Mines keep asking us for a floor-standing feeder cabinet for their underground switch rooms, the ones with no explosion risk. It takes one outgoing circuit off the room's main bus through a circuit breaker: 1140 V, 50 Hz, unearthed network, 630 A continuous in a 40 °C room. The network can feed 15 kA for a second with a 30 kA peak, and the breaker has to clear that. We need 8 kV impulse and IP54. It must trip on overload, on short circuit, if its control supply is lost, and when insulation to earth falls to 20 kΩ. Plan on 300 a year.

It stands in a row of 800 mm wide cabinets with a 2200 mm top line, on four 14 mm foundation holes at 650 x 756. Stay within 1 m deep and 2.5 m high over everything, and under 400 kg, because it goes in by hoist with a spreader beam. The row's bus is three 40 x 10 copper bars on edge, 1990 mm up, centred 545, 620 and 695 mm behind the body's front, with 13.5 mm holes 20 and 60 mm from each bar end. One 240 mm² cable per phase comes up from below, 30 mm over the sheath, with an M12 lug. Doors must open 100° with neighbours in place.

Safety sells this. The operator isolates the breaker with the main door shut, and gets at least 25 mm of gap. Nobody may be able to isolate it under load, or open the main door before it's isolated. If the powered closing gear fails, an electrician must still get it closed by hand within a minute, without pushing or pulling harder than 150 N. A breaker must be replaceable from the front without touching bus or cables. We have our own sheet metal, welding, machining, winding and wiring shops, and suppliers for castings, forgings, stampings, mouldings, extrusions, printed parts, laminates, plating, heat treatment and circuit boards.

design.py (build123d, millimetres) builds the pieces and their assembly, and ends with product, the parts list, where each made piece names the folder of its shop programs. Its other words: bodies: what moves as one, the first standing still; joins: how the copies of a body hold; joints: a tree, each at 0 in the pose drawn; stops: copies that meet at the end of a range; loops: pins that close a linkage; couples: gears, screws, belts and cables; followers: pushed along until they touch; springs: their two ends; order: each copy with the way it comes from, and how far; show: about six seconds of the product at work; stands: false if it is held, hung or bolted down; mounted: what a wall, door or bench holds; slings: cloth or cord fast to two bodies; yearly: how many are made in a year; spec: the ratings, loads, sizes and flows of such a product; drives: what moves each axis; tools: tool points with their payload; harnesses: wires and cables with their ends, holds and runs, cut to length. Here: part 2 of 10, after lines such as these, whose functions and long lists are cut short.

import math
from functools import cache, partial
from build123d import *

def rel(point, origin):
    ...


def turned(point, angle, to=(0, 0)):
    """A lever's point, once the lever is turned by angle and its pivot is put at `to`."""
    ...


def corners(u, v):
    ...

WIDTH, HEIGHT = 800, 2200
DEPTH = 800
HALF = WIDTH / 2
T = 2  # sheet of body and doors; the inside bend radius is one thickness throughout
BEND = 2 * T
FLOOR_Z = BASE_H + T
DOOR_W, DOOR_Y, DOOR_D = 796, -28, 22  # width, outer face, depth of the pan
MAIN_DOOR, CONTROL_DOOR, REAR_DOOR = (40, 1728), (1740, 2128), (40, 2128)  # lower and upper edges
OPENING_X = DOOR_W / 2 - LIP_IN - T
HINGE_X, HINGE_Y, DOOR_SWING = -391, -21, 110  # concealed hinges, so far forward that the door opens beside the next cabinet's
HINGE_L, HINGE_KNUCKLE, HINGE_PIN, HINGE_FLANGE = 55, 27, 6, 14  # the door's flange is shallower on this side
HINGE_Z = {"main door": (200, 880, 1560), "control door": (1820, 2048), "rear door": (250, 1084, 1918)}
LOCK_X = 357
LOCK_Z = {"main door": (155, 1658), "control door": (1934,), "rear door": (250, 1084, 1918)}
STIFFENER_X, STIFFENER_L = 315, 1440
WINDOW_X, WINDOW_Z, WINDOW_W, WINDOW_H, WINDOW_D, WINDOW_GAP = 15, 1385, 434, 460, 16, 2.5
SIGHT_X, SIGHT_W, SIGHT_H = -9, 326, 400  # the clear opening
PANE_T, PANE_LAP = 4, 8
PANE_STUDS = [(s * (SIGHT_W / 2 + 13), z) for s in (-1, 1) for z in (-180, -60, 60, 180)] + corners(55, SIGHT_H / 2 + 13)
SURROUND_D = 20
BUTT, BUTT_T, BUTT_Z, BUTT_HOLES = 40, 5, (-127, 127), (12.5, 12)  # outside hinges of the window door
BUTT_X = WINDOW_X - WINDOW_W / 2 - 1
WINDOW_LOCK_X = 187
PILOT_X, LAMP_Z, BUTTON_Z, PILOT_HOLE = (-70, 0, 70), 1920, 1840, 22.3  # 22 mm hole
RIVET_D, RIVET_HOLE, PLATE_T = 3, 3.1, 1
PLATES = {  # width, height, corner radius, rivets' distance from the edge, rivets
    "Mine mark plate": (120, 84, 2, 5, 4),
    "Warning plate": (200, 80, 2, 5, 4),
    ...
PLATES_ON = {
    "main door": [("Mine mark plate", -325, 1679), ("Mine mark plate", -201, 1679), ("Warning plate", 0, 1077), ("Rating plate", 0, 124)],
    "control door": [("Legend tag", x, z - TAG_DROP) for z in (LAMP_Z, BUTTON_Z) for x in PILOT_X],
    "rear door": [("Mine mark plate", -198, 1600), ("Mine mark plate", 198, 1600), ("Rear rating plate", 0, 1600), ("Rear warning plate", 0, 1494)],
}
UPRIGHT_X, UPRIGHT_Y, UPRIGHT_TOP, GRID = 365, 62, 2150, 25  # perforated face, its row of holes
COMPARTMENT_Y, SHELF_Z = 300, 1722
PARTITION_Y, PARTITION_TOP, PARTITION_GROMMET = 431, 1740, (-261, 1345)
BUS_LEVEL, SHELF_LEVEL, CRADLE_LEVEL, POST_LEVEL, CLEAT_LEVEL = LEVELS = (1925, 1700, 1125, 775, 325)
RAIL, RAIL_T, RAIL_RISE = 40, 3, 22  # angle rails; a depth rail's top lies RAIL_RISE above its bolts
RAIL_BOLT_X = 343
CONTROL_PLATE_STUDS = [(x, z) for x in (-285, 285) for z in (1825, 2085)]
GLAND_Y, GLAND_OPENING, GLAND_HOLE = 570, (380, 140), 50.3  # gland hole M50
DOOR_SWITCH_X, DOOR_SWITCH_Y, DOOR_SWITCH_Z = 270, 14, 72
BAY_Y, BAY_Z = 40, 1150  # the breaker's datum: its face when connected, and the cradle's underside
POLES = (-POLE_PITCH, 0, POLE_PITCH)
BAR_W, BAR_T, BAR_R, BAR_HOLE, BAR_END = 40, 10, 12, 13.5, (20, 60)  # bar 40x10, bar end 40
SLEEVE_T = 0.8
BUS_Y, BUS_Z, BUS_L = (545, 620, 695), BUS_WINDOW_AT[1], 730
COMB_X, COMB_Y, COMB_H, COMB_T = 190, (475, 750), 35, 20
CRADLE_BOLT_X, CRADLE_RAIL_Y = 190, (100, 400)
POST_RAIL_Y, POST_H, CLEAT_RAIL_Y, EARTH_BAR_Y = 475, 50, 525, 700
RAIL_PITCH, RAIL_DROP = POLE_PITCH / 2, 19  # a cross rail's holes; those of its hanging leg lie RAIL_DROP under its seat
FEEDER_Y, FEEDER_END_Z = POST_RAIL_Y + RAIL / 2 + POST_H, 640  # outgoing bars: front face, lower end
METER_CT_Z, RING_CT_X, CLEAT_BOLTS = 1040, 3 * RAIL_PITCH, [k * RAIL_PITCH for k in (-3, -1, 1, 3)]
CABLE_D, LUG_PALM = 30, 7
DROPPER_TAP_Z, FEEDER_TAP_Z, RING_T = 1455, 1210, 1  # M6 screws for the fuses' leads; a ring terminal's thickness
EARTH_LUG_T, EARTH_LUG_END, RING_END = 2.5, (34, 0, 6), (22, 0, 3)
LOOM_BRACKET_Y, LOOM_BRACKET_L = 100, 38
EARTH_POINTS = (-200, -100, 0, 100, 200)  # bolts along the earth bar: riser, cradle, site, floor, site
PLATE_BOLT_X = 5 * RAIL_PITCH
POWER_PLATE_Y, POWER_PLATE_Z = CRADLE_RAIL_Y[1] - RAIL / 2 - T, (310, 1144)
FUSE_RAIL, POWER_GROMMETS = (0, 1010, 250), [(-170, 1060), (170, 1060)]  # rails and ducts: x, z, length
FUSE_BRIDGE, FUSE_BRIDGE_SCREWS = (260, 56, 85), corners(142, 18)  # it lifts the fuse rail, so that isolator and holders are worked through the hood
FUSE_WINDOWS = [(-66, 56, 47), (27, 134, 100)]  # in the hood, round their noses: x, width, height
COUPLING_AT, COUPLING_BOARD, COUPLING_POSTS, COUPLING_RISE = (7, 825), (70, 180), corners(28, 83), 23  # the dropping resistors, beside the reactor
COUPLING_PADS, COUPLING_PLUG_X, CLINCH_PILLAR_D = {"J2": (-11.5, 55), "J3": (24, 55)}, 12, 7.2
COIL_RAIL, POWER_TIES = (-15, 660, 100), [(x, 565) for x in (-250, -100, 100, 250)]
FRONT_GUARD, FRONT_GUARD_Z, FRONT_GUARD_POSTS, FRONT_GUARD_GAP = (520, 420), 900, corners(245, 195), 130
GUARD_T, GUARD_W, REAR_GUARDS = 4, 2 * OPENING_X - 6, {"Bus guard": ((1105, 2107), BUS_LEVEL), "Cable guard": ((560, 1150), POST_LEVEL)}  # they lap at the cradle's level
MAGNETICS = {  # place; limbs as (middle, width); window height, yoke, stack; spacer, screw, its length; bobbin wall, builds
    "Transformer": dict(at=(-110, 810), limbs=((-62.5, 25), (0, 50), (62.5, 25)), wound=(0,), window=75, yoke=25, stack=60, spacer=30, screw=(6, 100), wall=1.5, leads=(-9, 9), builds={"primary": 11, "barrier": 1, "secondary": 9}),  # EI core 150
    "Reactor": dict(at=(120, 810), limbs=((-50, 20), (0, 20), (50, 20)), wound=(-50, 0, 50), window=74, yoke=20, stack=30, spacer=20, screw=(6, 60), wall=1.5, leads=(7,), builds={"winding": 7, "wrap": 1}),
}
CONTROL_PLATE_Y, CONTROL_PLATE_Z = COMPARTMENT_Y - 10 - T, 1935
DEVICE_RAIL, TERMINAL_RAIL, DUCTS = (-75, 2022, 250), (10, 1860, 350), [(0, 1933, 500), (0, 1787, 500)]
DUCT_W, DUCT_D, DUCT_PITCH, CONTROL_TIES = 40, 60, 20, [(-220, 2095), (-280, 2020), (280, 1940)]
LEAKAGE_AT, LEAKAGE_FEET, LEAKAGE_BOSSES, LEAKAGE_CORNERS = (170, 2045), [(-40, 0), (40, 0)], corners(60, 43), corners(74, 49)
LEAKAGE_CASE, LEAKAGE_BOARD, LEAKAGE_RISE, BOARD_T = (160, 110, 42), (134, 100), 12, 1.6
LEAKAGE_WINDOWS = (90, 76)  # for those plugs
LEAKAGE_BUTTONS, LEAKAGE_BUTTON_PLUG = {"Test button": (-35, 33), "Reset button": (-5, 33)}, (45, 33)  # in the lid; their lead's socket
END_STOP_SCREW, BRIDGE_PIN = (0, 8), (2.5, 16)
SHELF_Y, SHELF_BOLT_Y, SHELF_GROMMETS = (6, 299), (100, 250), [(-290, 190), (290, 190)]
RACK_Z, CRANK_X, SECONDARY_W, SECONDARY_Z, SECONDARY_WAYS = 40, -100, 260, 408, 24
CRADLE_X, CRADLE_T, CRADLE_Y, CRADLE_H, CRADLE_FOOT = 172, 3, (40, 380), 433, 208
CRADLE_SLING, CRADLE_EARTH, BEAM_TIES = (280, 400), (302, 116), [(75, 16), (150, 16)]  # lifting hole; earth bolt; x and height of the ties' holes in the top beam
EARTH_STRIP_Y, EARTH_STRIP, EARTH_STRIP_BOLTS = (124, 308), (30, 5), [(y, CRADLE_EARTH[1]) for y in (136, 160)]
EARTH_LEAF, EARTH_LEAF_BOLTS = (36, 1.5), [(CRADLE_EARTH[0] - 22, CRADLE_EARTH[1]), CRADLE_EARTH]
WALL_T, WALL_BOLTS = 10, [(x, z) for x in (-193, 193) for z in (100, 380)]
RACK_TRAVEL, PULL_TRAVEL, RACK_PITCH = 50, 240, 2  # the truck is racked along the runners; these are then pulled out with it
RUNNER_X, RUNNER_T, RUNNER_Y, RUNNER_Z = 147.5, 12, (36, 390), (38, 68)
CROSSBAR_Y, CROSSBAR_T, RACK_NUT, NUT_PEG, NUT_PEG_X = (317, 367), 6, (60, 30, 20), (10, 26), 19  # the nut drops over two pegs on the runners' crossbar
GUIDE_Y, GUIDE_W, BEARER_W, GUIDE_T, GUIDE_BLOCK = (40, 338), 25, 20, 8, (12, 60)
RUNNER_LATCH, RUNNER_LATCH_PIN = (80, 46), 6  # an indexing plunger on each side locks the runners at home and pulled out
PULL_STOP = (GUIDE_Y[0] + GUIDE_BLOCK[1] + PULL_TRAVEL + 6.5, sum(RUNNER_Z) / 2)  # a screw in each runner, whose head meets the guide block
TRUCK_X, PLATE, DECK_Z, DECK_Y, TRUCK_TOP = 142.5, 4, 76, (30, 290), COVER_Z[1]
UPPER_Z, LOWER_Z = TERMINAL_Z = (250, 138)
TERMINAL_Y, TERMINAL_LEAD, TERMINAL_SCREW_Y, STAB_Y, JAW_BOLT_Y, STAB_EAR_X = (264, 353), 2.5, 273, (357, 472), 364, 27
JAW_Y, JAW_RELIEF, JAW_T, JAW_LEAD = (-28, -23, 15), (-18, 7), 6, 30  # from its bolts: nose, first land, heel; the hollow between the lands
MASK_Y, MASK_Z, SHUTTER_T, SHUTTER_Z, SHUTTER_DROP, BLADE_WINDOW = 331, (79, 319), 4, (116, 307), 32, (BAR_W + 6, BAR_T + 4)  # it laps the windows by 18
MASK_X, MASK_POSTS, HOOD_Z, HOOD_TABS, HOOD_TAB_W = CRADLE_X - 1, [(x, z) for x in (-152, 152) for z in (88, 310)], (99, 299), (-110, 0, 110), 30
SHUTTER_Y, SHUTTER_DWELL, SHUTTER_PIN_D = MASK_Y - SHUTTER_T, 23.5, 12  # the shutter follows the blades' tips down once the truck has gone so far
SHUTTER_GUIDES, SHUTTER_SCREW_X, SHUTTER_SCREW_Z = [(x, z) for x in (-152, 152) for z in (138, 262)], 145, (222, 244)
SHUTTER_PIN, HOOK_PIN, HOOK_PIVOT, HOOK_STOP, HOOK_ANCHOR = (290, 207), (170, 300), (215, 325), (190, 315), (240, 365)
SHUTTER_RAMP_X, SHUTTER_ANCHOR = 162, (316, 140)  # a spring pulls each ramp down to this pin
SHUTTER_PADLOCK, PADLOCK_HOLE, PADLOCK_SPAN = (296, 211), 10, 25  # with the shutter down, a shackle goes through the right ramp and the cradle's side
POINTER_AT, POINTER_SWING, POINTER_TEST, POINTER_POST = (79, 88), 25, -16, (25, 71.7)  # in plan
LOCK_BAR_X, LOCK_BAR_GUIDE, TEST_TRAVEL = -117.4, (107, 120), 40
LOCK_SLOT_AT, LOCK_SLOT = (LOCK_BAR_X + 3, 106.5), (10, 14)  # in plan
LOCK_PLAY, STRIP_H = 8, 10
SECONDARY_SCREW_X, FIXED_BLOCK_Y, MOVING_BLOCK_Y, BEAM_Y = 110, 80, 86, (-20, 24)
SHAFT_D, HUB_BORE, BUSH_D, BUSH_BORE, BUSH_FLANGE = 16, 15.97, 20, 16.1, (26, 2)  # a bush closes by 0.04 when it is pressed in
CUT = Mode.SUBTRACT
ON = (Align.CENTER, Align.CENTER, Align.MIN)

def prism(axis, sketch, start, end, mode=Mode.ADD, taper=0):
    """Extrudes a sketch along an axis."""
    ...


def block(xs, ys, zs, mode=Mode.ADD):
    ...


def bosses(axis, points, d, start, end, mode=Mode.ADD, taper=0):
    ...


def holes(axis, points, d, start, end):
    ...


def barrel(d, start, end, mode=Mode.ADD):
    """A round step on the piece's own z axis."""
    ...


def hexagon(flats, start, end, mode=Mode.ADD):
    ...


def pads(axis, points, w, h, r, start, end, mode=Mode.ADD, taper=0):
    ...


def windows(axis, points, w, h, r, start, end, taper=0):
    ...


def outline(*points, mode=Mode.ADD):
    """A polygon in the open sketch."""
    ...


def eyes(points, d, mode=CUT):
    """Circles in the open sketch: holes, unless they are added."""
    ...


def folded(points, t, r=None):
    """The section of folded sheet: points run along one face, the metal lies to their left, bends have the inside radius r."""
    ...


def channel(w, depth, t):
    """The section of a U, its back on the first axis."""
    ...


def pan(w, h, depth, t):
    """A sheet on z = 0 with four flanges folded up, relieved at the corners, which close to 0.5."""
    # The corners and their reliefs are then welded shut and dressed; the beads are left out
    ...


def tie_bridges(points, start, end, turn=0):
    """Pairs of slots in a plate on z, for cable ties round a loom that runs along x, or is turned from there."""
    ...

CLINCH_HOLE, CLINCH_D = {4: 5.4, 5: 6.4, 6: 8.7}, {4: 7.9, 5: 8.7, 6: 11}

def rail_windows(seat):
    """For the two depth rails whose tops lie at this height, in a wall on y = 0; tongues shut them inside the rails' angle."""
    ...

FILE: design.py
def make_bay_partition():
    """Shuts the breaker's bay off from the bus side. It laps the cradle's wall, and its roof reaches the compartment wall."""
    top, reach = PARTITION_TOP - BAY_Z, HALF - T - BEND - 1
    with BuildPart() as partition:
        prism("z", channel(WIDTH - 2 * T, 22, T), 1, top - BEND - 1)
        prism("x", folded([(COMPARTMENT_Y + T + 1 - PARTITION_Y, top), (0, top), (0, 1)], T), -reach, reach)
        block((4 - CRADLE_FOOT, CRADLE_FOOT - 4), (0, T), (DECK_Z + 4, CRADLE_H - 8), CUT)
        block((-CRADLE_X, CRADLE_X), (0, T), (0, DECK_Z + 4), CUT)
        rail_windows(SHELF_LEVEL + RAIL_RISE - BAY_Z)
        holes("y", [rel(PARTITION_GROMMET, (0, BAY_Z))], 40, 0, T)  # for the cradle's earth lead
    return partition.part


def make_cover_plate(w, h, t, studs, opening=None, bores=()):
    """A flat cover, frame or seal that goes over weld studs."""
    with BuildPart() as cover:
        with BuildSketch():
            RectangleRounded(w, h, 5)
            eyes(studs, 8)
            if opening:
                RectangleRounded(*opening, 10, mode=CUT)
            for points, d in bores:
                eyes(points, d)
        extrude(amount=t)
    return cover.part


def make_switch_bracket():
    """A Z on the floor; the door switch's screws stand at y = 0."""
    high = DOOR_SWITCH_Z - FLOOR_Z
    with BuildPart() as bracket:
        prism("x", folded([(-9, high - T), (50, high - T), (50, 0), (75, 0)], T), -20, 20)
        holes("z", [(-10, 0), (10, 0)], 4.5, high - T, high)
    return bracket.part


def make_door_switch_body():
    with BuildPart() as body:
        pads("z", [(0, 21.5)], 31, 67, 2, 0, 30)
        holes("z", [(-10, 0), (10, 0)], 4.3, 0, 30)
        bosses("y", [(0, 12.5)], 14, -12, -28)
        holes("y", [(0, 12.5)], 8.1, -28, 6)
        holes("y", [(0, 15)], 12, 46, 55)
    return body.part


def make_door_switch_plunger():
    with BuildPart() as plunger:
        bosses("y", [(0, 12.5)], 8, DOOR_Y + T - DOOR_SWITCH_Y, 3)
        fillet(plunger.edges().sort_by(Axis.Y)[0], 2)
    return plunger.part


# ---------------------------------------------------------------- doors
# A door lies on its outer face, about its middle: x as on the cabinet, y downward, z inward.
def on_door(edges, points):
    return [(x, sum(edges) / 2 - z) for x, z in points]


def plate_rivets(name):
    w, h, _, edge, count = PLATES[name]
    return corners(w / 2 - edge, h / 2 - edge) if count == 4 else [(edge - w / 2, 0), (w / 2 - edge, 0)]


def door_rivets(door):
    return [(x + u, z + v) for name, x, z in PLATES_ON[door] for u, v in plate_rivets(name)]


def butt_screws(hand, y):
    return [(BUTT_X + hand * BUTT_HOLES[0], y, WINDOW_Z + z + s * BUTT_HOLES[1]) for z in BUTT_Z for s in (-1, 1)]


def lock_holes(points):
    """19.2 with two flats, so that the barrel can't turn."""
    with BuildSketch() as cutout:
        with Locations(*points):
            Circle(9.6)
            with GridLocations(1, 20.2, 1, 2):
                Rectangle(20, 4, mode=CUT)
    prism("z", cutout.sketch, 0, T, CUT)


def door_leaf(door, edges):
    pan(DOOR_W, edges[1] - edges[0], DOOR_D, T)
    holes("z", on_door(edges, door_rivets(door)), RIVET_HOLE, 0, T)
    lock_holes(on_door(edges, [(LOCK_X, z) for z in LOCK_Z[door]]))
    flange = (-DOOR_W / 2, T - DOOR_W / 2)
    block(flange, (-HEIGHT, HEIGHT), (HINGE_FLANGE, DOOR_D), CUT)
    windows("x", [(sum(edges) / 2 - z, HINGE_FLANGE) for z in HINGE_Z[door]], HINGE_L + 5, HINGE_FLANGE, 2, *flange)  # they pass the hinges' forks


def make_main_door():
    with BuildPart() as door:
        door_leaf("main door", MAIN_DOOR)
        windows("z", on_door(MAIN_DOOR, [(WINDOW_X, WINDOW_Z)]), WINDOW_W + 2 * WINDOW_GAP, WINDOW_H + 2 * WINDOW_GAP, 1, 0, T)
        holes("z", on_door(MAIN_DOOR, [(x, z) for x, _, z in butt_screws(-1, 0)]), CLINCH_HOLE[4], 0, T)
    return door.part


def make_control_door():
    with BuildPart() as door:
        door_leaf("control door", CONTROL_DOOR)
        holes("z", on_door(CONTROL_DOOR, [(x, z) for x in PILOT_X for z in (LAMP_Z, BUTTON_Z)]), PILOT_HOLE, 0, T)
        windows("z", on_door(CONTROL_DOOR, [(x, BUTTON_Z + 11) for x in PILOT_X]), 3.2, 4, 0, 0, T)  # key notches
    return door.part


def make_rear_door():
    with BuildPart() as door:
        door_leaf("rear door", REAR_DOOR)
    return door.part


def make_window_door():
    with BuildPart() as door:
        pan(WINDOW_W, WINDOW_H, WINDOW_D, T)
        windows("z", [(SIGHT_X - WINDOW_X, 0)], SIGHT_W, SIGHT_H, 1, 0, T)
        lock_holes([(WINDOW_LOCK_X - WINDOW_X, 0)])
        holes("z", [(x - WINDOW_X, z - WINDOW_Z) for x, _, z in butt_screws(1, 0)], CLINCH_HOLE[4], 0, T)
    return door.part


def make_window_surround():
    """A tray welded behind the main door by its rim; the window door seals on its floor."""
    with BuildPart() as surround:
        pan(WINDOW_W + 16, WINDOW_H + 16, SURROUND_D, T)
        windows("z", [(0, 0)], WINDOW_W - 30, WINDOW_H - 30, 5, 0, T)
    return surround.part


def make_hook_tab():
    """Welded on the surround; the cradle's hook drops into its slot. About the slot's line, on the surround's back."""
    with BuildPart() as tab:
        prism("x", folded([(45, 0), (0, 0), (0, -30)], 3), 36, 64)
        block((-12, 64), (12, 45), (-3, 0))
        windows("z", [(0, 26)], 10, 20, 1, -3, 0)
    return tab.part


def make_stiffener():
    """A hat section, spot welded inside a door."""
    with BuildPart() as hat:
        prism("y", folded([(-27, 0), (-11, 0), (-11, 14), (11, 14), (11, 0), (27, 0)], 1.5), -STIFFENER_L / 2, STIFFENER_L / 2)
    return hat.part


def make_frame_seal(w, h, band, thick):
    """A closed frame, w x h along the middle of its band."""
    with BuildPart() as seal:
        with BuildSketch():
            RectangleRounded(w + band, h + band, 3)
            RectangleRounded(w - band, h - band, 1, mode=CUT)
        extrude(amount=thick)
    return seal.part


def make_pane():
    with BuildPart() as pane:
        pads("z", [(0, 0)], SIGHT_W + 2 * PANE_LAP, SIGHT_H + 2 * PANE_LAP, 3, 0, PANE_T)
    return pane.part


def make_pane_frame():
    with BuildPart() as frame:
        with BuildSketch():
            RectangleRounded(SIGHT_W + 38, SIGHT_H + 38, 3)
            RectangleRounded(SIGHT_W + 2, SIGHT_H + 2, 2, mode=CUT)
            eyes(PANE_STUDS, 4.5)
        extrude(amount=T)
    return frame.part


def make_plate(name):
    w, h, r, _, _ = PLATES[name]
    with BuildPart() as plate:
        with BuildSketch():
            RectangleRounded(w, h, r)
            eyes(plate_rivets(name), RIVET_HOLE)
        extrude(amount=PLATE_T)
    return plate.part


def make_hinge_frame_half():
    """The fork, whose leaf is welded to the sealing lip behind the gasket."""
    lip = -OPENING_X - T - HINGE_X
    with BuildPart() as half:
        with BuildSketch():
            Circle(4.5)
            outline((0, 0), (4.3, 0.5), (4.9, 3.2), (lip, 3.2), (lip, 12), (6, 12))
            eyes([(0, 0)], HINGE_PIN)
        extrude(amount=HINGE_L / 2, both=True)
        block((-5, lip - 3), (-5, 12), (-HINGE_KNUCKLE / 2, HINGE_KNUCKLE / 2), CUT)
    return half.part


def make_hinge_door_half():
    span = (-HINGE_KNUCKLE / 2, HINGE_KNUCKLE / 2 - 1)
    with BuildPart() as half:
        barrel(9, *span)
        block((-3, 3), (DOOR_Y + T - HINGE_Y, 0), span)
        barrel(HINGE_PIN + 0.2, *span, CUT)
    return half.part


def make_butt_leaf(hand):
    """A leaf of the outside hinge, its pin along z, its back toward +y. The left one has the outer knuckles and the pin."""
    spans = [(-BUTT / 2, -8), (8, BUTT / 2)] if hand < 0 else [(-8, 7.8)]
    screws = [(hand * BUTT_HOLES[0], s * BUTT_HOLES[1]) for s in (-1, 1)]
    with BuildPart() as leaf:
        pads("y", [(hand * (BUTT / 4 + 2.5), 0)], BUTT / 2 - 5, BUTT, 1.5, 0, BUTT_T)
        for span in spans:
            barrel(9.4, *span)
            block((0, hand * 7), (0, BUTT_T - 0.5), span)
        if hand < 0:
            barrel(3.9, -8, 8)
        else:
            barrel(4, -8, 8, CUT)
        with Locations(Plane.XZ):
            with Locations(*screws):
                CounterSinkHole(2.2, 4.48, counter_sink_angle=90)
    return leaf.part


def make_lock_housing(grip, w, h):
    """A quarter-turn lock's escutcheon on z = 0 and its M19 barrel."""
    with BuildPart() as housing:
        if w == h:
            barrel(w, 0, 6)
        else:
            pads("z", [(0, 0)], w, h, w / 2, 0, 6)
        fillet(housing.edges().group_by(Axis.Z)[-1], 3)
        barrel(19, 0.1 - grip, 0)
        for s in (-1, 1):
            block((-10, 10), (s * 8, s * 10), (-grip, 0), CUT)
        barrel(14.1, -grip, 6, CUT)
        barrel(18, 4, 6, CUT)
    return housing.part


def make_lock_plug(grip, reach):
    with BuildPart() as plug:
        barrel(14, -grip, 6)
        block((-1.1, 1.1), (-4, 4), (-4, 6), CUT)  # keyway
        pads("z", [(reach / 2 - 4, 0)], reach + 8, 16, 7, -grip - 4, -grip)  # cam
        with BuildSketch() as ramps:  # they draw the door onto its gasket
            for s in (-1, 1):
                outline((s * 2, -grip), (s * 8.2, -grip), (s * 8.2, -grip - 3.6))
        prism("x", ramps.sketch, 12, reach + 1, CUT)
        hexagon(8, -grip - 6.5, -grip - 4)
    return plug.part


def make_lamp_body():
    with BuildPart() as body:
        barrel(31, 0, 5)
        chamfer(body.edges().sort_by(Axis.Z)[-1], 1)
        barrel(23.96, 1.5, 5, CUT)
        barrel(22, -42, 0)
        for s in (-1, 1):
            block((s, s * 12), (-6.8, 6.8), (-42, -33), CUT)
        bosses("z", [(-6, 0), (6, 0)], 6.5, -37, -33)  # terminal screws
    return body.part


def make_lamp_lens():
    with BuildPart() as lens:
        barrel(24, 1.5, 14)
        fillet(lens.edges().sort_by(Axis.Z)[-1], 4)
    return lens.part


def make_pilot_nut():
    with BuildPart() as nut:
        with BuildSketch():
            Circle(14.3)
            with PolarLocations(14.6, 12):
                Circle(1.2, mode=CUT)
            Circle(11, mode=CUT)
        extrude(amount=5)
    return nut.part


def make_pilot_head():
    """Bezel and keyed barrel of a 22 mm button or selector."""
    with BuildPart() as head:
        barrel(29.5, 0, 11)
        chamfer(head.edges().sort_by(Axis.Z)[-1], 1.5)
        barrel(22, -18, 0)
        barrel(24.2, 2, 11, CUT)
        block((-1.5, 1.5), (10, 12.2), (-1.6, 0))
    return head.part


def make_pilot_button():
    with BuildPart() as button:
        barrel(24, 6, 13)
        fillet(button.edges().sort_by(Axis.Z)[-1], 1)
    return button.part


def make_selector_knob():
    with BuildPart() as knob:
        barrel(24, 2, 12)
        with BuildSketch(Plane.XY.offset(12)):
            RectangleRounded(8, 23, 3.5, rotation=-45)
        extrude(amount=13, taper=3)
        fillet(knob.edges().group_by(Axis.Z)[-1], 0.8)
    return knob.part


def make_contact_blocks():
    with BuildPart() as blocks:
        pads("z", [(0, 0)], 30, 40, 2, -24, -14)
        barrel(22, -18, -14, CUT)
        pads("z", [(-10, 0), (10, 0)], 9.6, 38, 0, -52, -24)
        holes("z", corners(10, 14), 6.6, -52, -49)  # terminal screws
    return blocks.part


# ---------------------------------------------------------------- rails, plates and guards
def rail_seat(level):
    """Where cross rails lie on the depth rails of this level."""
    return level + RAIL_RISE


def plate_bolts(*levels):
    return [(s * PLATE_BOLT_X, rail_seat(level) - RAIL_DROP) for level in levels for s in (-1, 1)]


def fixings(x, z, length):
    """The two screws of a DIN rail or duct."""
    reach = (length / 2 - 20) // GRID * GRID
    return [(x - reach, z), (x + reach, z)]


def core_bolts(core):
    return corners(core["limbs"][-1][0], (core["window"] + core["yoke"]) / 2)


def make_depth_rail():
    reach = DEPTH / 2 - GRID
    with BuildPart() as rail:
        prism("y", folded([(0, -RAIL), (0, 0), (-RAIL, 0)], RAIL_T), -reach, reach)
        holes("x", [(s * (DEPTH / 2 - UPRIGHT_Y), -RAIL_RISE) for s in (-1, 1)], 9, -RAIL_T, 0)
        holes("z", [(RAIL_BOLT_X - UPRIGHT_X, k * GRID) for k in range(-14, 15)], 9, -RAIL_T, 0)
    return rail.part


def make_cross_rail():
    """Its ends lie on the depth rails; between them a leg hangs at +y."""
    row = [k * RAIL_PITCH for k in range(-6, 7)]
    span, reach = UPRIGHT_X - RAIL - 3, RAIL_BOLT_X + 15
    with BuildPart() as rail:
        prism("x", folded([(RAIL / 2, RAIL_T - RAIL), (RAIL / 2, RAIL_T), (-RAIL / 2, RAIL_T)], RAIL_T), -span, span)
        block((-reach, reach), (-RAIL / 2, RAIL / 2 - 2 * RAIL_T - 1.5), (0, RAIL_T))
        holes("z", [(-RAIL_BOLT_X, 0), (RAIL_BOLT_X, 0)], 9, 0, RAIL_T)
        holes("z", [(x, 0) for x in row], 11, 0, RAIL_T)
        holes("y", [(x, -RAIL_DROP) for x in row], 11, 0, RAIL)
    return rail.part


def make_loom_bracket():
    """About its bolt on the depth rail; the door's loom is tied to its hanging tongue."""
    with BuildPart() as bracket:
        prism("y", folded([(-12, 0), (LOOM_BRACKET_L - T, 0), (LOOM_BRACKET_L - T, -35)], T), -10, 10)
        barrel(9, 0, T, CUT)
        holes("x", [(-10, -22), (10, -22)], 6, 0, LOOM_BRACKET_L)
    return bracket.part


def make_shelf():
    with BuildPart() as shelf:
        prism("x", folded([(SHELF_Y[0], 0), (SHELF_Y[1], 0), (SHELF_Y[1], 20)], T), 3 - UPRIGHT_X, UPRIGHT_X - 3)
        holes("z", [(s * RAIL_BOLT_X, y) for s in (-1, 1) for y in SHELF_BOLT_Y], 9, 0, T)
        holes("z", SHELF_GROMMETS, 40, 0, T)
    return shelf.part


def make_power_plate():
    """Its front on z = 0, y as the cabinet's height."""
    with BuildPart() as plate:
        prism("y", Pos(0, -T) * channel(640, 20, T), *POWER_PLATE_Z)
        holes("z", plate_bolts(CRADLE_LEVEL, CLEAT_LEVEL), 9, -T, 0)
        holes("z", POWER_GROMMETS, 40, -T, 0)
        holes("z", [turned(p, 0, FUSE_RAIL[:2]) for p in FUSE_BRIDGE_SCREWS] + fixings(*COIL_RAIL), 3.3, -T, 0)
        holes("z", [turned(p, 0, COUPLING_AT) for p in COUPLING_POSTS], CLINCH_PILLAR_D, -T, 0)
        tie_bridges(POWER_TIES, -T, 0)
        holes("z", [(u, FRONT_GUARD_Z + v) for u, v in FRONT_GUARD_POSTS], 6.6, -T, 0)
        for core in MAGNETICS.values():
            holes("z", [turned(p, 0, core["at"]) for p in core_bolts(core)], core["screw"][0] * 1.1, -T, 0)
    return plate.part


def make_fuse_bridge():
    """A hat section, its feet on z = 0."""
    w, h, rise = FUSE_BRIDGE
    half = [(w / 2, rise - T), (w / 2, 0), (w / 2 + 22, 0)]
    with BuildPart() as bridge:
        prism("y", folded([(-x, z) for x, z in half[::-1]] + half, T), -h / 2, h / 2)
        holes("z", FUSE_BRIDGE_SCREWS, 5, 0, T)
        holes("z", fixings(0, 0, FUSE_RAIL[2]), 3.3, 0, rise)
    return bridge.part


def make_control_plate():
    pilots = [p for row in (DEVICE_RAIL, TERMINAL_RAIL, *DUCTS) for p in fixings(*row)] + [turned(p, 0, LEAKAGE_AT) for p in LEAKAGE_FEET]
    with BuildPart() as plate:
        with BuildSketch():
            RectangleRounded(610, 340, 5)
            eyes([rel(p, (0, CONTROL_PLATE_Z)) for p in CONTROL_PLATE_STUDS], 9)
            eyes([rel(p, (0, CONTROL_PLATE_Z)) for p in pilots], 3.3)
        extrude(amount=-T)
        for point, turn in zip(CONTROL_TIES, (0, 90, 90)):
            tie_bridges([rel(point, (0, CONTROL_PLATE_Z))], -T, 0, turn)
    return plate.part


def make_guard(w, h, bolts, d):
    with BuildPart() as guard:
        with BuildSketch():
            RectangleRounded(w, h, 10)
            eyes(bolts, d)
        extrude(amount=GUARD_T)
    return guard.part


def make_front_guard():
    """A clear hood over all 1140 V terminals and coils, on its face. Slots too narrow for a finger let air through; the low-voltage leads leave by two notches."""
    w, h = FRONT_GUARD
    with BuildPart() as guard:
        prism("y", channel(w, FRONT_GUARD_GAP, T), BEND + 1 - h / 2, h / 2 - BEND - 1)
        prism("x", channel(h, FRONT_GUARD_GAP, T), BEND + 1 - w / 2, w / 2 - BEND - 1)
        holes("z", FRONT_GUARD_POSTS, 7, 0, T)
        windows("y", [(s * k * 20, FRONT_GUARD_GAP / 2) for s in (-1, 1) for k in range(2, 11)], 6, 70, 3, -h, h)
        windows("y", [(COIL_RAIL[0], FRONT_GUARD_GAP)], 16, 60, 4, 0, h)
        windows("y", [(COUPLING_AT[0] + COUPLING_PLUG_X, FRONT_GUARD_GAP)], 8, 72, 3, 0, h)
        for x, *size in FUSE_WINDOWS:
            windows("z", [(x, FRONT_GUARD_Z - FUSE_RAIL[1])], *size, 2, 0, T)
    return guard.part


# ---------------------------------------------------------------- main circuit
LAP_Y = BAY_Y + STAB_Y[1] - sum(BAR_END)  # where the bars begin on the cradle's stabs
DROPPER_Z, FEEDER_Z = BAY_Z + UPPER_Z + BAR_T / 2, BAY_Z + LOWER_Z - BAR_T / 2
POST_Z = [rail_seat(level) - RAIL_DROP for level in (CRADLE_LEVEL, POST_LEVEL)]


def make_bus_bar(tap_x):
    with BuildPart() as bar:
        Box(BUS_L, BAR_T, BAR_W)
        holes("y", [(tap_x, 0)] + [(s * (BUS_L / 2 - e), 0) for s in (-1, 1) for e in BAR_END], BAR_HOLE, -BAR_T, BAR_T)
    return bar.part


def make_dropper(bus_y, tap):
    run, rise = bus_y - BAR_T / 2 - LAP_Y, BUS_Z - DROPPER_Z
    with BuildPart() as bar:
        prism("x", folded([(0, 0), (run, 0), (run, rise + BAR_END[0])], BAR_T, BAR_R), -BAR_W / 2, BAR_W / 2)
        holes("z", [(0, e) for e in BAR_END], BAR_HOLE, 0, BAR_T)
        holes("y", [(0, rise)], BAR_HOLE, run - BAR_T, run)
        if tap:
            holes("y", [(0, DROPPER_TAP_Z - DROPPER_Z)], 6, run - BAR_T, run)
    return bar.part


def make_outgoing_bar():
    run, end = FEEDER_Y + BAR_T - LAP_Y, FEEDER_END_Z - FEEDER_Z
    with BuildPart() as bar:
        prism("x", folded([(run, end), (run, 0), (0, 0)], BAR_T, BAR_R), -BAR_W / 2, BAR_W / 2)
        holes("z", [(0, e) for e in BAR_END], BAR_HOLE, -BAR_T, 0)
        holes("y", [(0, end + e) for e in BAR_END], BAR_HOLE, run - BAR_T, run)
        holes("y", [(0, z - FEEDER_Z) for z in POST_Z], 11, run - BAR_T, run)
        holes("y", [(0, FEEDER_TAP_Z - FEEDER_Z)], 6, run - BAR_T, run)
    return bar.part


def make_sleeve(length, joint_at=None):
    """Heat-shrink tube as shrunk on a bar that runs along z, cut back round a joint."""
    with BuildPart() as sleeve:
        with BuildSketch():
            RectangleRounded(BAR_W + 2 * SLEEVE_T, BAR_T + 2 * SLEEVE_T, SLEEVE_T)
            Rectangle(BAR_W - 0.04, BAR_T - 0.04, mode=CUT)
        extrude(amount=length / 2, both=True)
        if joint_at is not None:
            block((-BAR_W, BAR_W / 2), (-BAR_T, BAR_T), (joint_at - 30, joint_at + 30), CUT)
    return sleeve.part


def make_comb():
    middle = sum(COMB_Y) / 2
    floor = BUS_Z - BAR_W / 2 - SLEEVE_T - rail_seat(BUS_LEVEL) - RAIL_T
    with BuildPart() as comb:
        Box(COMB_T, COMB_Y[1] - COMB_Y[0] + 32, COMB_H, align=ON)
        windows("z", [(0, y - middle) for y in BUS_Y], COMB_T, BAR_T + 2 * SLEEVE_T + 0.2, 0, floor, COMB_H)
        holes("z", [(0, y - middle) for y in COMB_Y], 11, 0, COMB_H)
    return comb.part


def make_post():
    with BuildPart() as post:
        barrel(40, 0, POST_H)
        with BuildSketch(Plane.XY.offset(15)):
            RegularPolygon(25, 8)
        extrude(amount=20)
        barrel(10, 0, 17.5, CUT)
        barrel(10, POST_H - 17.5, POST_H, CUT)
    return post.part


def make_meter_ct():
    with BuildPart() as ct:
        pads("z", [(0, 0)], 70, 66, 10, 0, 30)
        block((-22, 22), (33, 46), (3, 27))
        holes("y", [(-12, 15), (12, 15)], 8, 42, 46)  # secondary terminals
        windows("z", [(0, 0)], BAR_W + 0.5, BAR_T + 0.5, 0, 0, 30)  # CT window for bar 40x10
        for s in (-1, 1):  # the bar clamp
            block((-12, 12), (s * 9, s * 14), (30, 42))
        holes("y", [(0, 36)], 5, -14, 14)
    return ct.part


def make_ring_ct():
    foot = POST_RAIL_Y - FEEDER_Y - BAR_T / 2
    with BuildPart() as ct:
        pads("z", [(0, 0)], 350, 130, 45, 8, 48)
        pads("z", [(s * RING_CT_X, foot + 14) for s in (-1, 1)], 30, 56, 4, 0, 8)
        windows("z", [(0, 0)], 290, 70, 20, 0, 48)
        holes("z", [(s * RING_CT_X, foot) for s in (-1, 1)], 9, 0, 8)
        bosses("z", [(-12, 50), (12, 50)], 8, 48, 54)  # secondary terminals
    return ct.part


def make_cable_lug():
    """Lug M12 for 240 mm2: its palm on y = 0 about the hole, its barrel below."""
    with BuildPart() as lug:
        pads("y", [(0, -6)], 38, 48, 5, 0, LUG_PALM)
        bosses("z", [(0, CABLE_D / 2)], CABLE_D, -85, -26)
        holes("z", [(0, CABLE_D / 2)], 21.5, -85, -40)
        holes("y", [(0, 0)], 13, 0, LUG_PALM)
    return lug.part


def make_earth_lug(d):
    """Lug for 35 mm2: its palm on z = 0 about the hole, its barrel along x."""
    end, _, rise = EARTH_LUG_END
    with BuildPart() as lug:
        pads("z", [(4, 0)], 26, 18, 5, 0, EARTH_LUG_T)
        bosses("x", [(0, rise)], 11.6, 14, end)
        barrel(d + 0.5, 0, EARTH_LUG_T, CUT)
    return lug.part


def make_ring_terminal():
    """For 2.5 mm2 and an M8 bolt; it lies as the lugs do."""
    end, _, rise = RING_END
    with BuildPart() as ring:
        barrel(15, 0, RING_T)
        block((0, 14), (-2.5, 2.5), (0, RING_T))
        bosses("x", [(0, rise)], 5.6, 12, end)
        barrel(8.4, 0, RING_T, CUT)
    return ring.part


def make_cable_end():
    """The site's cable, from the lug down into the base."""
    with BuildPart() as cable:
        barrel(CABLE_D, 5 - FEEDER_END_Z - BAR_END[0], -85)
        barrel(21.5, -85, -42)
    return cable.part


def make_cleat():
    with BuildPart() as cleat:
        block((-160, 160), (0.5, GLAND_Y - CLEAT_RAIL_Y - RAIL / 2), (-15, 15))
        holes("z", [(x, 0) for x in POLES], CABLE_D, -15, 15)
        holes("y", [(x, 0) for x in CLEAT_BOLTS], 9, 0, 30)
    return cleat.part


def make_gland():
    with BuildPart() as gland:
        barrel(56, 36, 48)
        fillet(gland.edges().sort_by(Axis.Z)[-1], 9)
        hexagon(60, 18, 36)
        barrel(52, 11.5, 18)
        hexagon(60, 0, 11.5)
        barrel(50, -15, 0)
        barrel(CABLE_D, -15, 48, CUT)
    return gland.part


def make_plugged_gland(d, flats):
    """Its sealing plug stays in until the site's cable takes its place."""
    with BuildPart() as gland:
        barrel(flats - 3, 24, 32)
        fillet(gland.edges().sort_by(Axis.Z)[-1], 5)
        barrel(0.6 * d, 32, 35)
        hexagon(flats, 12, 24)
        barrel(d + 2, 7, 12)
        hexagon(flats, 0, 7)
        barrel(d, -11, 0)
    return gland.part


def make_earth_bar():
    with BuildPart() as bar:
        Box(2 * RAIL_BOLT_X + 30, BAR_W, 5, align=ON)
        holes("z", [(x, 0) for x in (-RAIL_BOLT_X, *EARTH_POINTS, RAIL_BOLT_X)], 9, 0, 5)
    return bar.part


# ---------------------------------------------------------------- auxiliaries
def make_core(core, closing):
    """The E of a core about the middle of its windows, or the I that closes it."""
    reach, half, yoke = core["limbs"][-1][0] + core["limbs"][-1][1] / 2, core["window"] / 2, core["yoke"]
    with BuildPart() as stack:
        block((-reach, reach), (half, half + yoke) if closing else (-half - yoke, -half), (0, core["stack"]))
        if not closing:
            for x, w in core["limbs"]:
                block((x - w / 2, x + w / 2), (-half, half), (0, core["stack"]))
        holes("z", core_bolts(core), core["screw"][0] + 1, 0, core["stack"])
    return stack.part


def bobbin_tube(core, build=0):
    """Width and depth over the bobbin's tube and so much winding."""
    return [size + 0.5 + 2 * (core["wall"] + build) for size in (core["limbs"][1][1], core["stack"])]


def make_bobbin(core):
    half, wall, build = core["window"] / 2 - 0.2, core["wall"], sum(core["builds"].values()) + 1
    (w, deep), (flange_w, flange_deep), draft = bobbin_tube(core), bobbin_tube(core, build), 0.5
    narrow = w / 2 - deep / 2 * math.tan(math.radians(draft))
    with BuildPart() as bobbin:
        pads("z", [(0, 0)], flange_w, flange_deep, 5, -half, half)
        for s in (-1, 1):
            windows("y", [(0, 0)], flange_w + 2, 2 * (half - wall), 0, 0, s * flange_deep, -draft)
        with BuildSketch() as tube:
            outline((w / 2, 0), (narrow, deep / 2), (-narrow, deep / 2), (-w / 2, 0), (-narrow, -deep / 2), (narrow, -deep / 2))
            fillet(tube.vertices().filter_by(lambda corner: corner.Y != 0), wall)
        prism("z", tube.sketch, -half, half)
        foot = offset(tube.sketch, wall, kind=Kind.INTERSECTION, mode=Mode.PRIVATE)
        for s in (-1, 1):
            prism("z", foot, s * (half - 0.6 * wall), s * (half - 2 * wall), taper=45)  # blends the tube into each flange
        windows("z", [(x, flange_deep / 2) for x in core["leads"]], 5, 2 * build - 1, 2.5, -half, half)  # for the leads
        for s in (-1, 1):
            windows("z", [(0, 0)], *bobbin_tube(core, -wall), 0, 0, s * half, -draft)  # EI bobbin: 0.5 over tongue and stack
    return bobbin.part

def make_winding(core, under, build, margin):
    with BuildPart() as winding:
        with BuildSketch():
            RectangleRounded(*bobbin_tube(core, under + build), core["wall"] + under + build)
            RectangleRounded(*bobbin_tube(core, under), core["wall"] + under, mode=CUT)
        extrude(amount=core["window"] / 2 - 0.2 - core["wall"] - margin, both=True)
    return winding.part


def make_din_rail(length):
    """DIN rail 35 x 7.5, its back on z = 0."""
    count = int((length / 2 - 20) // GRID)
    with BuildPart() as rail:
        prism("x", folded([(-17.5, 6.5), (-13.5, 6.5), (-13.5, 0), (13.5, 0), (13.5, 6.5), (17.5, 6.5)], 1, 0.8), -length / 2, length / 2)
        windows("z", [(k * GRID, 0) for k in range(-count, count + 1)], 15, 5.3, 2.65, 0, 1)
    return rail.part


def make_rail_device(w, h, shoulder, depth, nose, ways, bridged):
    """A modular device with a DIN foot; the rail's lips lie under z = 0."""
    with BuildPart() as device:
        block((-w / 2, w / 2), (-h / 2, h / 2), (-5.5, shoulder))
        block((-w / 2, w / 2), (-nose / 2, nose / 2), (shoulder, depth))
        block((-w, w), (-16.5, 16.5), (-5.5, 0), CUT)
        block((-w, w), (-17.6, 17.6), (-1.2, 0), CUT)
        if ways:
            for s in (-1, 1):  # wire entries
                windows("y", [((k + 0.5) * w / ways - w / 2, 0.55 * shoulder) for k in range(ways)], 0.6 * w / ways, 8, 0, s * h / 2, s * (h / 2 - 8))
        else:
            holes("z", [END_STOP_SCREW], 3, 0, depth)
        if bridged:
            barrel(BRIDGE_PIN[0], depth - BRIDGE_PIN[1] - 1, depth, CUT)
    return device.part


def make_isolator_knob():
    """On the isolator's front; a padlock goes through its grip."""
    with BuildPart() as knob:
        barrel(36, 0, 6)
        pads("z", [(0, 0)], 10, 36, 4, 6, 24, taper=2)
        holes("x", [(-8, 15)], 7, -5, 5)
    return knob.part


def make_duct(length):
    slots = length // (2 * DUCT_PITCH)
    with BuildPart() as duct:
        Box(length, DUCT_W, DUCT_D, align=ON)
        block((-length, length), (-18.5, 18.5), (1.5, DUCT_D), CUT)
        windows("y", [(k * DUCT_PITCH, 8 + DUCT_D / 2) for k in range(1 - slots, slots)], 8, DUCT_D, 0, -DUCT_W, DUCT_W)
        holes("z", fixings(0, 0, length), 4.5, 0, 2)
    return duct.part


def make_duct_lid(length):
    with BuildPart() as lid:
        block((-length / 2, length / 2), (-21.5, 21.5), (DUCT_D - 5, DUCT_D + 1.5))
        block((-length, length), (-19.98, 19.98), (DUCT_D - 5, DUCT_D), CUT)
    return lid.part


def make_shorting_bridge(pitch, ways):
    """Its pins are pressed into the bridge shafts of neighbouring terminals, whose fronts lie on z = 0."""
    with BuildPart() as bridge:
        pads("z", [(0, 0)], ways * pitch - 1, 4, 1, 0, 5)
        bosses("z", [((k - (ways - 1) / 2) * pitch, 0) for k in range(ways)], BRIDGE_PIN[0], 0, -BRIDGE_PIN[1])
    return bridge.part


def leakage_windows(reach):
    """The plugs' ways in, from below and from the right; they widen outward."""
    w, h, _ = LEAKAGE_CASE
    with BuildPart(mode=Mode.PRIVATE) as ways:
        pads("y", [(0, LEAKAGE_RISE + 7)], LEAKAGE_WINDOWS[0], 22, 2, 4 - h / 2, -reach - h / 2, taper=-1)
        pads("x", [(0, LEAKAGE_RISE + 7)], LEAKAGE_WINDOWS[1], 22, 2, w / 2 - 4, w / 2 + reach, taper=-1)
    return ways.solids().sort_by(Axis.X)


def make_leakage_case():
    w, h, deep = LEAKAGE_CASE
    with BuildPart() as case:
        pads("z", [(0, 0)], w, h, 6, deep, 0, taper=1)
        windows("z", [(0, 0)], w - 5, h - 5, 3.5, deep, 2.5, 1)
        fillet(case.edges().filter_by_position(Axis.Z, 2.4, 2.6), 1)
        bosses("z", LEAKAGE_CORNERS, 10, 2, deep, taper=1)
        bosses("z", LEAKAGE_CORNERS, 6, 0, deep - 11, CUT, 1)  # cored from behind
        bosses("z", LEAKAGE_BOSSES, 6.4, 2, LEAKAGE_RISE, taper=1)
        bosses("z", LEAKAGE_CORNERS, 2.3, deep, deep - 9, CUT, 0.5)
        bosses("z", LEAKAGE_BOSSES, 2.3, LEAKAGE_RISE, 2.5, CUT, 0.5)
        holes("z", LEAKAGE_FEET, 4.5, 0, 3)
        add(leakage_windows(5), mode=CUT)
    return case.part


def make_leakage_lid():
    with BuildPart() as lid:
        pads("z", [(0, 0)], *LEAKAGE_CASE[:2], 6, 0, 2)
        holes("z", LEAKAGE_CORNERS, 3.2, 0, 2)
        holes("z", LEAKAGE_BUTTONS.values(), 8.2, 0, 2)
    return lid.part


def make_coupling_board():
    with BuildPart() as board:
        pads("z", [(0, 0)], *COUPLING_BOARD, 2, 0, BOARD_T)
        holes("z", COUPLING_POSTS, 4.3, 0, BOARD_T)
        holes("z", COUPLING_PADS.values(), 2.1, 0, BOARD_T)
    return board.part


def make_panel(w, h, r, t, screws=(), d=3.2):
    """A bare board, a filter, a label or a contact tip."""
    with BuildPart() as panel:
        pads("z", [(0, 0)], w, h, r, 0, t)
        if screws:
            holes("z", screws, d, 0, t)
    return panel.part


# ---------------------------------------------------------------- cradle
CRADLE_BOLTS = [(s * CRADLE_BOLT_X, y - BAY_Y) for s in (-1, 1) for y in CRADLE_RAIL_Y]
NUT_PEGS = [(s * NUT_PEG_X, CROSSBAR_Y[0] + RACK_NUT[2] / 2) for s in (-1, 1)]
JAW_BOLTS, TERMINAL_SCREWS = [(s * 10, JAW_BOLT_Y) for s in (-1, 1)], [(s * 9, TERMINAL_SCREW_Y) for s in (-1, 1)]
FOOT_END = CRADLE_Y[1] - 2 * CRADLE_T - 1
STABS, RAMP_Z = [(x, z) for x in POLES for z in TERMINAL_Z], SHUTTER_PIN[1] + SHUTTER_PIN_D / 2


def make_cradle_floor():
    with BuildPart() as floor:
        block((-CRADLE_FOOT, CRADLE_FOOT), (CRADLE_Y[0], FOOT_END), (0, CRADLE_T))
        holes("z", CRADLE_BOLTS, 11, 0, CRADLE_T)
        holes("z", [POINTER_POST], 7.98, 0, CRADLE_T)
    return floor.part


def make_cradle_side(hand):
    """The right side, its inner face on x = 0, or its mirror image with an earth bolt in place of the door hook."""
    out = CRADLE_FOOT - CRADLE_X
    with BuildPart() as side:
        prism("y", folded([(0, CRADLE_H), (0, CRADLE_T), (out, CRADLE_T)], CRADLE_T), CRADLE_Y[0], FOOT_END)
        prism("z", folded([(out, CRADLE_Y[1]), (0, CRADLE_Y[1]), (0, CRADLE_Y[0])], CRADLE_T), DECK_Z, CRADLE_H)
        holes("z", [(x - CRADLE_X, y) for x, y in CRADLE_BOLTS if x > 0], 11, 0, 2 * CRADLE_T)
        holes("y", [(x - CRADLE_X, z) for x, z in WALL_BOLTS if x > 0], 9, FOOT_END, CRADLE_Y[1])
        holes("x", [PULL_STOP], 16, 0, CRADLE_T)  # the runner's stop screw goes in here
        holes("x", [RUNNER_LATCH], 11, 0, CRADLE_T)
        holes("x", [SHUTTER_ANCHOR], 3.98, 0, CRADLE_T)
        holes("x", [CRADLE_SLING], 30, 0, CRADLE_T)
        if hand > 0:
            holes("x", [HOOK_PIVOT], 5, 0, CRADLE_T)
            holes("x", [HOOK_STOP, HOOK_ANCHOR], 3.98, 0, CRADLE_T)
            holes("x", [SHUTTER_PADLOCK], PADLOCK_HOLE, 0, CRADLE_T)
            windows("x", [turned((0, PADLOCK_SPAN), 0, SHUTTER_PADLOCK)], 40, 14, 7, 0, CRADLE_T)
        else:
            holes("x", EARTH_LEAF_BOLTS, 9, 0, CRADLE_T)
            mirror(about=Plane.YZ, mode=Mode.REPLACE)
    return side.part


def make_guide_bar():
    """Lies over a runner, its back on x = 0. Its free edge centres the truck, and has a lead-in."""
    with BuildPart() as bar:
        block((-GUIDE_W, 0), GUIDE_Y, (-GUIDE_T / 2, GUIDE_T / 2))
        chamfer(bar.edges().filter_by(Axis.Z).group_by(Axis.Y)[0].sort_by(Axis.X)[0], 4)
    return bar.part


def make_flat_bar(w, length, h):
    with BuildPart() as bar:
        Box(w, length, h, align=ON)
    return bar.part


def make_guide_block():
    """Between a runner and the cradle's side, which lies on x = 0; it carries the latch."""
    with BuildPart() as guide:
        block((-GUIDE_BLOCK[0], 0), (GUIDE_Y[0], GUIDE_Y[0] + GUIDE_BLOCK[1]), RUNNER_Z)
        holes("x", [RUNNER_LATCH], 10, -GUIDE_BLOCK[0], 0)
    return guide.part


def make_latch_sleeve():
    with BuildPart() as sleeve:
        barrel(10, -CRADLE_T - GUIDE_BLOCK[0], 0)
        hexagon(14, 0, 14)
        barrel(RUNNER_LATCH_PIN + 0.1, -CRADLE_T - GUIDE_BLOCK[0], 14, CUT)
    return sleeve.part


def make_latch_pin():
    with BuildPart() as pin:
        barrel(RUNNER_LATCH_PIN, -CRADLE_T - GUIDE_BLOCK[0] - RUNNER_LATCH_PIN, 14)
        chamfer(pin.edges().sort_by(Axis.Z)[0], 0.5)
        barrel(14, 14, 24)
        barrel(21, 24, 30)
        fillet(pin.edges().sort_by(Axis.Z)[-1], 3)
    return pin.part


def make_crossbar():
    """Ties the two runners together, and passes under the racking nut, whose seat is z = 0."""
    rise = RUNNER_Z[1] - 4 - (RACK_Z - RACK_NUT[1] / 2)
    with BuildPart() as bar:
        prism("y", Pos(0, -CROSSBAR_T) * channel(2 * RUNNER_X, rise + CROSSBAR_T, CROSSBAR_T), *CROSSBAR_Y)
        holes("z", NUT_PEGS, NUT_PEG[0] + 0.1, -CROSSBAR_T, 0)
    return bar.part


def make_top_beam():
    """About the secondary socket's screws; the loom is tied behind its upright leg."""
    front, rear = BEAM_Y
    with BuildPart() as beam:
        prism("x", folded([(front, 0), (rear, 0), (rear, 25)], CRADLE_T), -CRADLE_X, CRADLE_X)
        holes("z", [(s * SECONDARY_SCREW_X, 0) for s in (-1, 1)], 5.5, 0, CRADLE_T)
        holes("y", BEAM_TIES, 6, 0, rear)
    return beam.part


def make_lock_strip():
    """Its slots take the lock bar wherever the latch can hold. Should the poles fail to open, it stops the truck while the blades are still in their jaws."""
    w, play = LOCK_SLOT[0], LOCK_PLAY + 5
    with BuildPart() as strip:
        block((-14, 14), (-RACK_TRAVEL, play + 10), (0, STRIP_H))
        windows("z", [(0, -travel) for travel in (0, TEST_TRAVEL)], w, 2 * play, 1, 0, STRIP_H)
    return strip.part


def make_position_cam():
    """About the trip bar's foot at connected; its flanks rise at 45 degrees and trip the breaker within 6 of travel."""
    with BuildPart() as cam:
        with BuildSketch():
            outline((1, 0), (1 - STRIP_H, STRIP_H), (STRIP_H - 1 - TEST_TRAVEL, STRIP_H), (-1 - TEST_TRAVEL, 0))
        extrude(amount=3, both=True)
    return cam.part


def make_racking_nut():
    with BuildPart() as nut:
        Box(*RACK_NUT, align=ON)
        barrel(SHAFT_D, 0, RACK_NUT[2], CUT)
        holes("y", [(x, RACK_NUT[2] / 2) for x, _ in NUT_PEGS], NUT_PEG[0] + 0.5, -RACK_NUT[1], RACK_NUT[1])
    return nut.part


def hood_slots(thick):
    windows("z", [(x, z) for x in HOOD_TABS for z in HOOD_Z], HOOD_TAB_W + 4.4, SHUTTER_T + 0.2, 2, 0, thick)


def make_cradle_wall():
    with BuildPart() as wall:
        block((-CRADLE_FOOT, CRADLE_FOOT), (DECK_Z, CRADLE_H), (0, WALL_T))
        windows("z", STABS, BAR_W + 4, BAR_T + 0.4, 2, 0, WALL_T)
        holes("z", [(x + s * STAB_EAR_X, z) for x, z in STABS for s in (-1, 1)] + MASK_POSTS, 5.5, 0, WALL_T)
        holes("z", WALL_BOLTS, 9, 0, WALL_T)
        hood_slots(WALL_T)
    return wall.part


def make_jaw_mask():
    """The fixed front of the box round the jaws. The shutter slides on it and laps its windows."""
    ramp_nuts = [(s * SHUTTER_SCREW_X, (sum(SHUTTER_SCREW_Z) - SHUTTER_DROP) / 2) for s in (-1, 1)]
    with BuildPart() as mask:
        block((-MASK_X, MASK_X), MASK_Z, (0, SHUTTER_T))
        windows("z", STABS, *BLADE_WINDOW, 2, 0, SHUTTER_T)
        windows("z", ramp_nuts, 10, SHUTTER_SCREW_Z[1] - SHUTTER_SCREW_Z[0] + SHUTTER_DROP + 10, 5, 0, SHUTTER_T)
        holes("z", MASK_POSTS + SHUTTER_GUIDES, 5.3, 0, SHUTTER_T)
        hood_slots(SHUTTER_T)
    return mask.part


def make_jaw_hood():
    """Roof or floor of that box, caught by its tabs between mask and wall; the cradle's sides close its ends."""
    deep = CRADLE_Y[1] - MASK_Y - SHUTTER_T
    with BuildPart() as hood:
        with BuildSketch():
            Rectangle(2 * MASK_X, deep)
            with Locations(*[(x, 0) for x in HOOD_TABS]):
                Rectangle(HOOD_TAB_W, deep + 2 * SHUTTER_T - 1)
            fillet(vertices().filter_by(lambda corner: abs(corner.X) < MASK_X and abs(corner.Y) < deep / 2 + 1), 1.5)
        extrude(amount=SHUTTER_T / 2, both=True)
    return hood.part


def make_stab():
    """The cradle's terminal, about the wall's front face."""
    wall = CRADLE_Y[1]
    with BuildPart() as stab:
        block((-BAR_W / 2, BAR_W / 2), [y - wall for y in STAB_Y], (-BAR_T / 2, BAR_T / 2))
        block((-STAB_EAR_X - 6, STAB_EAR_X + 6), (-12, 0), (-BAR_T / 2, BAR_T / 2))
        holes("z", [(0, STAB_Y[1] - wall - e) for e in BAR_END], BAR_HOLE, -BAR_T, BAR_T)
        holes("z", [(x, y - wall) for x, y in JAW_BOLTS], 5.5, -BAR_T, BAR_T)
        holes("y", [(s * STAB_EAR_X, 0) for s in (-1, 1)], 5, -12, 0)
    return stab.part


def make_jaw():
    """Bridges blade and stab on two lands, with a lead-in; about its bolts."""
    nose, land, heel = JAW_Y
    with BuildPart() as jaw:
        with BuildSketch(Plane.YZ):
            outline((nose, JAW_T), (nose, (land - nose) * math.tan(math.radians(JAW_LEAD))), (land, 0), (heel, 0), (heel, JAW_T))
        extrude(amount=BAR_W / 2, both=True)
        block((-BAR_W, BAR_W), JAW_RELIEF, (0, 1), CUT)
        holes("z", [(x, 0) for x, _ in JAW_BOLTS], 5.5, 0, JAW_T)
    return jaw.part


def make_shutter():
    with BuildPart() as shutter:
        pads("z", [(0, sum(SHUTTER_Z) / 2)], 330, SHUTTER_Z[1] - SHUTTER_Z[0], 0, 0, SHUTTER_T)
        windows("z", [(math.copysign(165, x), z + SHUTTER_DROP * (z < LOWER_Z)) for x, z in MASK_POSTS], 42, 14, 3, 0, SHUTTER_T)  # round the mask's screws
        windows("z", STABS, *BLADE_WINDOW, 2, 0, SHUTTER_T)
        windows("z", [(x, z + SHUTTER_DROP / 2) for x, z in SHUTTER_GUIDES], 7.2, SHUTTER_DROP + 7.2, 3.6, 0, SHUTTER_T)
        holes("z", [(s * SHUTTER_SCREW_X, z) for s in (-1, 1) for z in SHUTTER_SCREW_Z], 4.5, 0, SHUTTER_T)
    return shutter.part


def make_shutter_ramp(hand):
    """Rides on the truck's pin; its lower edge is z = 0, its tab lies on y = 0."""
    knee, rise = SHUTTER_PIN[0] - SHUTTER_DWELL + SHUTTER_PIN_D / 2 * math.tan(math.radians(22.5)) - SHUTTER_Y, SHUTTER_DROP + 5
    web = SHUTTER_RAMP_X + 1 - SHUTTER_SCREW_X
    with BuildPart() as ramp:
        prism("z", folded([(web, knee - rise), (web, 0), (-9, 0)], 2), 0, 40)
        with BuildSketch() as slope:
            outline((knee, 0), (knee - rise, rise), (knee - rise, 0))
        prism("x", slope.sketch, 0, 20, CUT)
        holes("y", [(0, z - RAMP_Z) for z in SHUTTER_SCREW_Z], 4.5, -2, 0)
        holes("x", [(SHUTTER_ANCHOR[0] - SHUTTER_Y, 4)], 3, 0, web)
        if hand > 0:
            holes("x", [rel(SHUTTER_PADLOCK, (SHUTTER_Y, RAMP_Z - SHUTTER_DROP))], PADLOCK_HOLE, 0, web)
        else:
            mirror(about=Plane.YZ, mode=Mode.REPLACE)
    return ramp.part


def make_earth_leaf():
    """About the cradle's earth bolt. Its two fingers meet the truck's strip 93 from home, before any other contact."""
    w, t = EARTH_LEAF
    crest = (CRADLE_X - TRUCK_X - PLATE - EARTH_STRIP[1] + 0.9, -87)
    with BuildPart() as leaf:
        prism("z", folded([(11.5, -102), crest, (t, -38), (t, 12)], t, 6), -w / 2, w / 2)
        holes("z", [crest], 80, -1, 1)  # the slit between the fingers
        holes("x", [rel(p, CRADLE_EARTH) for p in EARTH_LEAF_BOLTS], 9, 0, t)
    return leaf.part
